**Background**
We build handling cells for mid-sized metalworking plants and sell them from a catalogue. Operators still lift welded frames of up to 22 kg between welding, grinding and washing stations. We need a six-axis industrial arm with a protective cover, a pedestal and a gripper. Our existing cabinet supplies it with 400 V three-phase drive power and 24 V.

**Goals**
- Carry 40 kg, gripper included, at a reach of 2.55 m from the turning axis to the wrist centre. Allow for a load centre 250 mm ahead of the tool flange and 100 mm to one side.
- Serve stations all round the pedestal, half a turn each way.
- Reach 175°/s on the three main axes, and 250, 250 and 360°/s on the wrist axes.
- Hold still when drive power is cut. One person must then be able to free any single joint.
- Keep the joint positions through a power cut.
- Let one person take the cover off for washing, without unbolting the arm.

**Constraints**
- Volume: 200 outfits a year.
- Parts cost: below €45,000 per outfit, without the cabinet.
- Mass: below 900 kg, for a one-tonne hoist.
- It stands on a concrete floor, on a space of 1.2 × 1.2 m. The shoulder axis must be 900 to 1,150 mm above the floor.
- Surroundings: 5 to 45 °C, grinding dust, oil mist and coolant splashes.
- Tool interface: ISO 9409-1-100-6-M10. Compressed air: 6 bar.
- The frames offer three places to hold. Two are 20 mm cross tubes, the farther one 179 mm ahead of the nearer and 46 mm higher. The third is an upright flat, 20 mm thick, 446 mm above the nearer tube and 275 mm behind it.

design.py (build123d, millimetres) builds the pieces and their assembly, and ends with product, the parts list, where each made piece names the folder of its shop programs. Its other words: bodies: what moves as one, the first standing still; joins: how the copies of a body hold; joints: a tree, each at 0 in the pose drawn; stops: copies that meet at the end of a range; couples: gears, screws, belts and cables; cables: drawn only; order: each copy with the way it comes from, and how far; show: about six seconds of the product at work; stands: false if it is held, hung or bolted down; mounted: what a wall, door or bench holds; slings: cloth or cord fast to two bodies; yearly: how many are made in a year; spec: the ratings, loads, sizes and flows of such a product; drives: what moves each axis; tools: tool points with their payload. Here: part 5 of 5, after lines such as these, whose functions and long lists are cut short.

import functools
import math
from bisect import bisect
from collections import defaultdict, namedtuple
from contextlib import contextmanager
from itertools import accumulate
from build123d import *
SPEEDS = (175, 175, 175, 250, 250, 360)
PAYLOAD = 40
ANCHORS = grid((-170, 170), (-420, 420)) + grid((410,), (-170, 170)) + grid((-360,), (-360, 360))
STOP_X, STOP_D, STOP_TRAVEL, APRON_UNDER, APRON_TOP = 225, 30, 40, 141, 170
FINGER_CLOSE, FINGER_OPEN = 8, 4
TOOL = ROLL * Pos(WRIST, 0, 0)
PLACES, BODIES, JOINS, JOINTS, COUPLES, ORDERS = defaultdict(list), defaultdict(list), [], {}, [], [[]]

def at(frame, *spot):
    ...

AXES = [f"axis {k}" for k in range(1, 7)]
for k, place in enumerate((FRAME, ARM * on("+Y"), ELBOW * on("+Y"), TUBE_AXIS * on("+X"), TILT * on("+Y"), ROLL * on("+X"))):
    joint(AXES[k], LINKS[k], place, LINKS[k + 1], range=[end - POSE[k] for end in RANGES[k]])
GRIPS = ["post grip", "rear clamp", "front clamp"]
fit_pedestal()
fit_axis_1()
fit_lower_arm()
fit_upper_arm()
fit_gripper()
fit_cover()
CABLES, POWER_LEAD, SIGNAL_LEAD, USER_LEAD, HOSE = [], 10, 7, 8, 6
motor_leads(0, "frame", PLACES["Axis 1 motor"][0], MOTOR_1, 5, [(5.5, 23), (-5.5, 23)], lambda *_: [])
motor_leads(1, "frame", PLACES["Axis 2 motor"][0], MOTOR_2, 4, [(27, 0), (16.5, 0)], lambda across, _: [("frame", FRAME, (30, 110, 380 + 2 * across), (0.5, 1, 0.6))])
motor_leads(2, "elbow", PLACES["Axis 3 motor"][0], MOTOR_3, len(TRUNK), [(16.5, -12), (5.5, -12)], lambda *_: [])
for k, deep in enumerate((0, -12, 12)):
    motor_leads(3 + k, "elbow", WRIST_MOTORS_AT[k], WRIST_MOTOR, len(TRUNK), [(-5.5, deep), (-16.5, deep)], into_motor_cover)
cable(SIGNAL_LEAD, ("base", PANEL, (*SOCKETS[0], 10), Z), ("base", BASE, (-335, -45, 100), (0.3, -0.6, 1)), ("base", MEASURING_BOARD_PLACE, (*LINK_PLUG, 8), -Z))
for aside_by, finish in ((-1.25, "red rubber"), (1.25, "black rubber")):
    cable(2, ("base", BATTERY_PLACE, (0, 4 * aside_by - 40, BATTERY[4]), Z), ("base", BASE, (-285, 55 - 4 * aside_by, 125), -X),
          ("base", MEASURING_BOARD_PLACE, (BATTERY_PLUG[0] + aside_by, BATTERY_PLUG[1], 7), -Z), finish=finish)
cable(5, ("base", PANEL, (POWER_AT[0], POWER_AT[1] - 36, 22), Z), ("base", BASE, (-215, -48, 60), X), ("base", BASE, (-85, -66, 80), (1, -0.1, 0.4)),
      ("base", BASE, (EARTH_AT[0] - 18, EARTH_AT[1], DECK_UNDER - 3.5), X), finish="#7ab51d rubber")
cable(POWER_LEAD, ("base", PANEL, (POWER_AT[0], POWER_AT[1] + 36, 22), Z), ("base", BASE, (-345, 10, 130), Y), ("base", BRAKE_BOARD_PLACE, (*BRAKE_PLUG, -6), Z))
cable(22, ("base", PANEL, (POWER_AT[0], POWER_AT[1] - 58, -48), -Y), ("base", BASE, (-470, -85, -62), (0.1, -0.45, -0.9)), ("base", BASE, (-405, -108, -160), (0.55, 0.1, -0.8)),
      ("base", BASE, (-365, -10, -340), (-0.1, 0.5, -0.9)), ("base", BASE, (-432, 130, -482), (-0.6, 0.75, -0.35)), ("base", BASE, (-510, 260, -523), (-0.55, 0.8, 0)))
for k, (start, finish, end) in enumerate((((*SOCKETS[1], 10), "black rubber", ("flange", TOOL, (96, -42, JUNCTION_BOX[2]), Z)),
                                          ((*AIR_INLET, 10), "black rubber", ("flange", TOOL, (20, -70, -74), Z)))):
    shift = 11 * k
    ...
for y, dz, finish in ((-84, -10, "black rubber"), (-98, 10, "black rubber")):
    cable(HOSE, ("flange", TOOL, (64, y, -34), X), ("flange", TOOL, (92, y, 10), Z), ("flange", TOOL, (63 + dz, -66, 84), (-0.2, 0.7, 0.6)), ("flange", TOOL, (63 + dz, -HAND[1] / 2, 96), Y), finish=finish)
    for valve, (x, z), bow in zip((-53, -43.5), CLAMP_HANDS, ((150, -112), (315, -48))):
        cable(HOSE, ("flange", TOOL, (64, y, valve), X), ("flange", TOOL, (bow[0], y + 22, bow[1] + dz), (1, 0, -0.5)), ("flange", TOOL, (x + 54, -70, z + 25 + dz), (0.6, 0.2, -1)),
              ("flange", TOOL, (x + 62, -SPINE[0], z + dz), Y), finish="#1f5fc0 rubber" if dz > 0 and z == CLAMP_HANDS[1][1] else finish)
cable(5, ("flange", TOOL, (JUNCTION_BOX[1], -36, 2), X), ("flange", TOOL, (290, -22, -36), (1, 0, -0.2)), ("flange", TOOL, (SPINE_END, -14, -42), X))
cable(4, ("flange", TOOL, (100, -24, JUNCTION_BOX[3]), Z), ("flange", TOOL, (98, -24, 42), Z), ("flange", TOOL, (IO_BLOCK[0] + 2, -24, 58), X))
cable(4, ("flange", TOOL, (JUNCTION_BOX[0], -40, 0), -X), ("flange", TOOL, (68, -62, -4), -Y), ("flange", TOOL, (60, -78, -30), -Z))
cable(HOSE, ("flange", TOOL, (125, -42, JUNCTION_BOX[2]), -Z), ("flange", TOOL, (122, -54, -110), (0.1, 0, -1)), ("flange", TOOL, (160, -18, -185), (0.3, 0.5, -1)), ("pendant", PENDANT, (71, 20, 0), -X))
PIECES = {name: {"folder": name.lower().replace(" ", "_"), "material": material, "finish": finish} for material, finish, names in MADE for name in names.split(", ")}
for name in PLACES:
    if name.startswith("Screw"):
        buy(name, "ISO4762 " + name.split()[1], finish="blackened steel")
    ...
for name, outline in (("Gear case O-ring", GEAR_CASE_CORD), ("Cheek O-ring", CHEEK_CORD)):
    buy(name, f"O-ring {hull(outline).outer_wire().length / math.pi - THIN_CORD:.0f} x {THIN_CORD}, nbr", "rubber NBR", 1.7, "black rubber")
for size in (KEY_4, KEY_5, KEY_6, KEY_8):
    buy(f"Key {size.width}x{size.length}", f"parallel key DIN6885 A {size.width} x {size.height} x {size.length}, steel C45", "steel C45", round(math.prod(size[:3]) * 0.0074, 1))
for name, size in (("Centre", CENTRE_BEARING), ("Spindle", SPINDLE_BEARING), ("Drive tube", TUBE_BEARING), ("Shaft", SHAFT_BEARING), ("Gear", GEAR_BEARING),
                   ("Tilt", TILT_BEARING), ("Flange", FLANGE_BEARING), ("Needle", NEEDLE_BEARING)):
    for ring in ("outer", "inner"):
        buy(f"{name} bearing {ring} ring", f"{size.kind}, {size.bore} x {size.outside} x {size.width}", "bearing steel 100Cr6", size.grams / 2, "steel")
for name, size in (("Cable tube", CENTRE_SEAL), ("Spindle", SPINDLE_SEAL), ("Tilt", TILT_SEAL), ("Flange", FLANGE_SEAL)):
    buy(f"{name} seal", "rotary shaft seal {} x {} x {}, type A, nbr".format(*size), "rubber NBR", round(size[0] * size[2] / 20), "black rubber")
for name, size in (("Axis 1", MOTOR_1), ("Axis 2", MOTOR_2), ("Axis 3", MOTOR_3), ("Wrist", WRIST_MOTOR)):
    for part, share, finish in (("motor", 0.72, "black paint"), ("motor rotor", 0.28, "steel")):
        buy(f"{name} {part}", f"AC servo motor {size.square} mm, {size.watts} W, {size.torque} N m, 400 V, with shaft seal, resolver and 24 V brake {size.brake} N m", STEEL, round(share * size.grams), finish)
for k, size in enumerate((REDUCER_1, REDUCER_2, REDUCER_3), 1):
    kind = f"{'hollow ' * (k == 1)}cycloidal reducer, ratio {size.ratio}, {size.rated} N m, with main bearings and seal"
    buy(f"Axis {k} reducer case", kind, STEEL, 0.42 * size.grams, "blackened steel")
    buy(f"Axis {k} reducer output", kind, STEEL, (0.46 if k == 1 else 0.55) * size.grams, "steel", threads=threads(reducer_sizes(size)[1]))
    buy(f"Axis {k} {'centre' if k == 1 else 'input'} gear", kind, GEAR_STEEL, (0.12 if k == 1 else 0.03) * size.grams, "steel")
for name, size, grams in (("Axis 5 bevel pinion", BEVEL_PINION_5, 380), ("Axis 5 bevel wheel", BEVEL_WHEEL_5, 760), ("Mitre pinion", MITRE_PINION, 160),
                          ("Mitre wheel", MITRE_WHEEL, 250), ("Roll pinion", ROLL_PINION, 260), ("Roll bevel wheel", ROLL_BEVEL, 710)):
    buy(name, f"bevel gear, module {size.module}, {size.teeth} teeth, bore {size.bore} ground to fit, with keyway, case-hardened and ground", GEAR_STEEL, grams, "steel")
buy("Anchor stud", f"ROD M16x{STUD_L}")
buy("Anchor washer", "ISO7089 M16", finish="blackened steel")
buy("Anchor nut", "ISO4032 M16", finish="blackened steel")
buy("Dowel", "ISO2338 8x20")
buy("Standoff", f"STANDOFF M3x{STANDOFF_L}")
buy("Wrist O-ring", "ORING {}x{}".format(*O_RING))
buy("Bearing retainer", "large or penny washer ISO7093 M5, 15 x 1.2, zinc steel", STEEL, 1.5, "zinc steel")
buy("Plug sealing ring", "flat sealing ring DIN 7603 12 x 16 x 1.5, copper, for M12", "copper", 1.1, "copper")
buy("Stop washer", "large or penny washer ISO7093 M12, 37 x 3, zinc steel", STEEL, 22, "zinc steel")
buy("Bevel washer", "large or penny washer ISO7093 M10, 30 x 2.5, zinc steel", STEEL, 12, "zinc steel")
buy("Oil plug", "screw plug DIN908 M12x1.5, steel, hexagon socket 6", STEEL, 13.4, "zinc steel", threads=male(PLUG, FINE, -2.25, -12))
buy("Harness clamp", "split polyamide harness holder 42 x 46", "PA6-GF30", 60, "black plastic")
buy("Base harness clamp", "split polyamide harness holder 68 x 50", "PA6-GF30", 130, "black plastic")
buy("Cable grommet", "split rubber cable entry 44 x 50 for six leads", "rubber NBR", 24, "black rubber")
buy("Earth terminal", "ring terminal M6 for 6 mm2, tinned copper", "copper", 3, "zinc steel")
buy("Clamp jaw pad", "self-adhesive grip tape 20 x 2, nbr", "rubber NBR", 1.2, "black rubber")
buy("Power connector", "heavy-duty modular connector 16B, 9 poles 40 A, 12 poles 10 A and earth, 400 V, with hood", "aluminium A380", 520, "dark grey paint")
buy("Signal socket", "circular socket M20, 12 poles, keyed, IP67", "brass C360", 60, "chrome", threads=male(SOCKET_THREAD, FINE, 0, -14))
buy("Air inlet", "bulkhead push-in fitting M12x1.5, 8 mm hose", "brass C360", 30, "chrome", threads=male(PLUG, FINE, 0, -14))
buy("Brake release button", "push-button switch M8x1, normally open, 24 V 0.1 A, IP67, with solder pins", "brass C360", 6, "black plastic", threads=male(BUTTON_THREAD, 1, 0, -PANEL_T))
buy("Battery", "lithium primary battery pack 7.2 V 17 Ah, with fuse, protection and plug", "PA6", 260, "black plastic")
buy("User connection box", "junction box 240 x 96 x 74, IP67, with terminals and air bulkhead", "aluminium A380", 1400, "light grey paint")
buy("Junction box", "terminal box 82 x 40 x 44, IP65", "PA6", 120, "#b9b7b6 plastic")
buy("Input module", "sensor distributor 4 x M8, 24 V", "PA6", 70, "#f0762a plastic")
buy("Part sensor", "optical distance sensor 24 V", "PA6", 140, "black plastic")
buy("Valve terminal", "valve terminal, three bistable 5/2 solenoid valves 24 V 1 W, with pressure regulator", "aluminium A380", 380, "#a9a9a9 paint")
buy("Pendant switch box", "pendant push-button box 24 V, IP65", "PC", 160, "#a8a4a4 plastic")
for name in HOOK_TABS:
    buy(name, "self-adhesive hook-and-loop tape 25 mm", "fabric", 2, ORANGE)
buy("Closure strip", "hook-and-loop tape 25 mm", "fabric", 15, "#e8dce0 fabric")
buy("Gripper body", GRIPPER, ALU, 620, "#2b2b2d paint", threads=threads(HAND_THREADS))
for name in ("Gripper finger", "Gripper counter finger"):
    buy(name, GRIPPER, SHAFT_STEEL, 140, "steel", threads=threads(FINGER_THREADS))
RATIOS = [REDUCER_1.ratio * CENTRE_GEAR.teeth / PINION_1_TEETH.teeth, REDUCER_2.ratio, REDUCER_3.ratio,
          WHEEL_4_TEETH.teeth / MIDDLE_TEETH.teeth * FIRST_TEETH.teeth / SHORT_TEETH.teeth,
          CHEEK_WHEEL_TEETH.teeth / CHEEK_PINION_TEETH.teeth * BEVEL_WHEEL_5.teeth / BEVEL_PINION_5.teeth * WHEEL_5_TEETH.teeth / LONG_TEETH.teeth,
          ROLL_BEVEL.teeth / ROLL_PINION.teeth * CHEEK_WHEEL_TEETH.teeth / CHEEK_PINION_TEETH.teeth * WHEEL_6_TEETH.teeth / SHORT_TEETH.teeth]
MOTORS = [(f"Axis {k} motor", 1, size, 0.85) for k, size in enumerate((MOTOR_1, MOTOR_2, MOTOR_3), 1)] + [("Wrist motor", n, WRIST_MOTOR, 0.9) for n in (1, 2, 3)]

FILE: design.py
DRIVES = [{"joint": axis, "by": [f"{name}-{n}", f"{name} rotor-{n}"], "rated": round(size.torque * ratio * efficiency), "peak": round(2.5 * size.torque * ratio * efficiency),
           "speed": speed, "brake": True} for axis, (name, n, size, efficiency), ratio, speed in zip(AXES, MOTORS, RATIOS, SPEEDS)]
DRIVES[4]["with"], DRIVES[5]["with"] = AXES[3], AXES[4]  # motor 6 turns with axis 4 as well
DRIVES += [{"joint": grip, "by": [f"Gripper body-{n}", f"Gripper finger-{n}"], "rated": 680, "peak": 750, "speed": 100} for n, grip in enumerate(GRIPS, 1)]

product = {
    "name": "Six-axis industrial robot arm with protective cover, pedestal and gripper",
    "yearly": 200,  # outfits of arm, pedestal, gripper and cover, as an integrator builds them; an estimate
    "pieces": {name: PIECES[name] for name in PLACES},
    "bodies": dict(BODIES),
    "joins": JOINS,
    "joints": list(JOINTS.values()),
    "couples": COUPLES,
    "stops": [{"joint": "stop pin", "at": end, "between": ["Stop pin-1", "Base-1"]} for end in (-STOP_TRAVEL, STOP_TRAVEL)],
    "slings": [["Arm sleeve-1", "frame", "lower arm"], ["Elbow hood-1", "elbow", "lower arm"],
               ["Wrist gaiter-1", "forearm", "wrist"], ["Cuff-1", "wrist", "forearm"], ["Closure strip-1", "wrist", "forearm"]],
    "drives": DRIVES,
    # The gripper's own 14 kg count toward the payload
    "tools": [{"on": "Tool flange-1", "at": at(TOOL, 0, 0, 0), "payload_kg": PAYLOAD}],
    # The cabinet, which is left out, holds the six drives, the contactors and the two-channel stop circuit that cuts them. Through the floor cable:
    #   400 V three-phase from each drive, 25 A peak for axes 1 and 2, 18 A for axis 3, 7 A for each wrist axis: a 10 mm lead (4 x 1.5 mm2, earth among them) to each motor
    #   24 V, 6 A for the brakes: a pair in each motor's lead; the brake release board feeds the same pairs while its buttons are held, those of axes 2 and 3 in short pulses
    #   Protective earth, 6 mm2: from the connector to its own screw in the base. Each rail is fused in the cabinet
    # Through the signal sockets:
    #   24 V, 0.3 A and the serial link for the measurement board, which reads each resolver and winding sensor by a 7 mm lead; 7.2 V from the battery keeps its counts
    #   24 V, 2 A and the tool's signals: to the user connection box, the junction box, and from there the valves, the input module, the part sensor and the pendant
    # Air at 6 bar runs from the inlet through the user connection box to the valve terminal, and by two hoses to each gripper.
    # The signal leads and the air hose along the floor are left out
    "cables": CABLES,
    "order": ORDERS[0],
    "show": [{"move": {"axis 1": -25, "axis 2": 18, "axis 3": -14, "axis 4": 20, "axis 5": 35, "axis 6": -60, **dict.fromkeys(GRIPS, FINGER_OPEN)}, "seconds": 1.5},
             {"move": dict.fromkeys(GRIPS, -FINGER_CLOSE), "seconds": 0.5},
             {"move": {"axis 1": 0, "axis 2": -12, "axis 3": -22, "axis 4": 0, "axis 5": 20, "axis 6": 30}, "seconds": 1.2},
             {"move": {"axis 1": 28, "axis 2": 14, "axis 3": -8, "axis 4": -25, "axis 5": 30, "axis 6": 90}, "seconds": 1.3},
             {"move": dict.fromkeys(GRIPS, FINGER_OPEN), "seconds": 0.5},
             {"move": dict.fromkeys(AXES + GRIPS, 0), "seconds": 1.5}],
    "stands": False,
    "mounted": ["Floor plate-1", *(f"Anchor stud-{k + 1}" for k in range(len(ANCHORS)))],
    # 435 kg of the arm; the pedestal's mass, that of gripper and cover, and the mean power at work are estimates
    "spec": {"grams": 435000 + 350000 + 18000, "volts": 400, "watts": 1600, "mates": [["Tool flange-1", "PCD 100"]]},
}
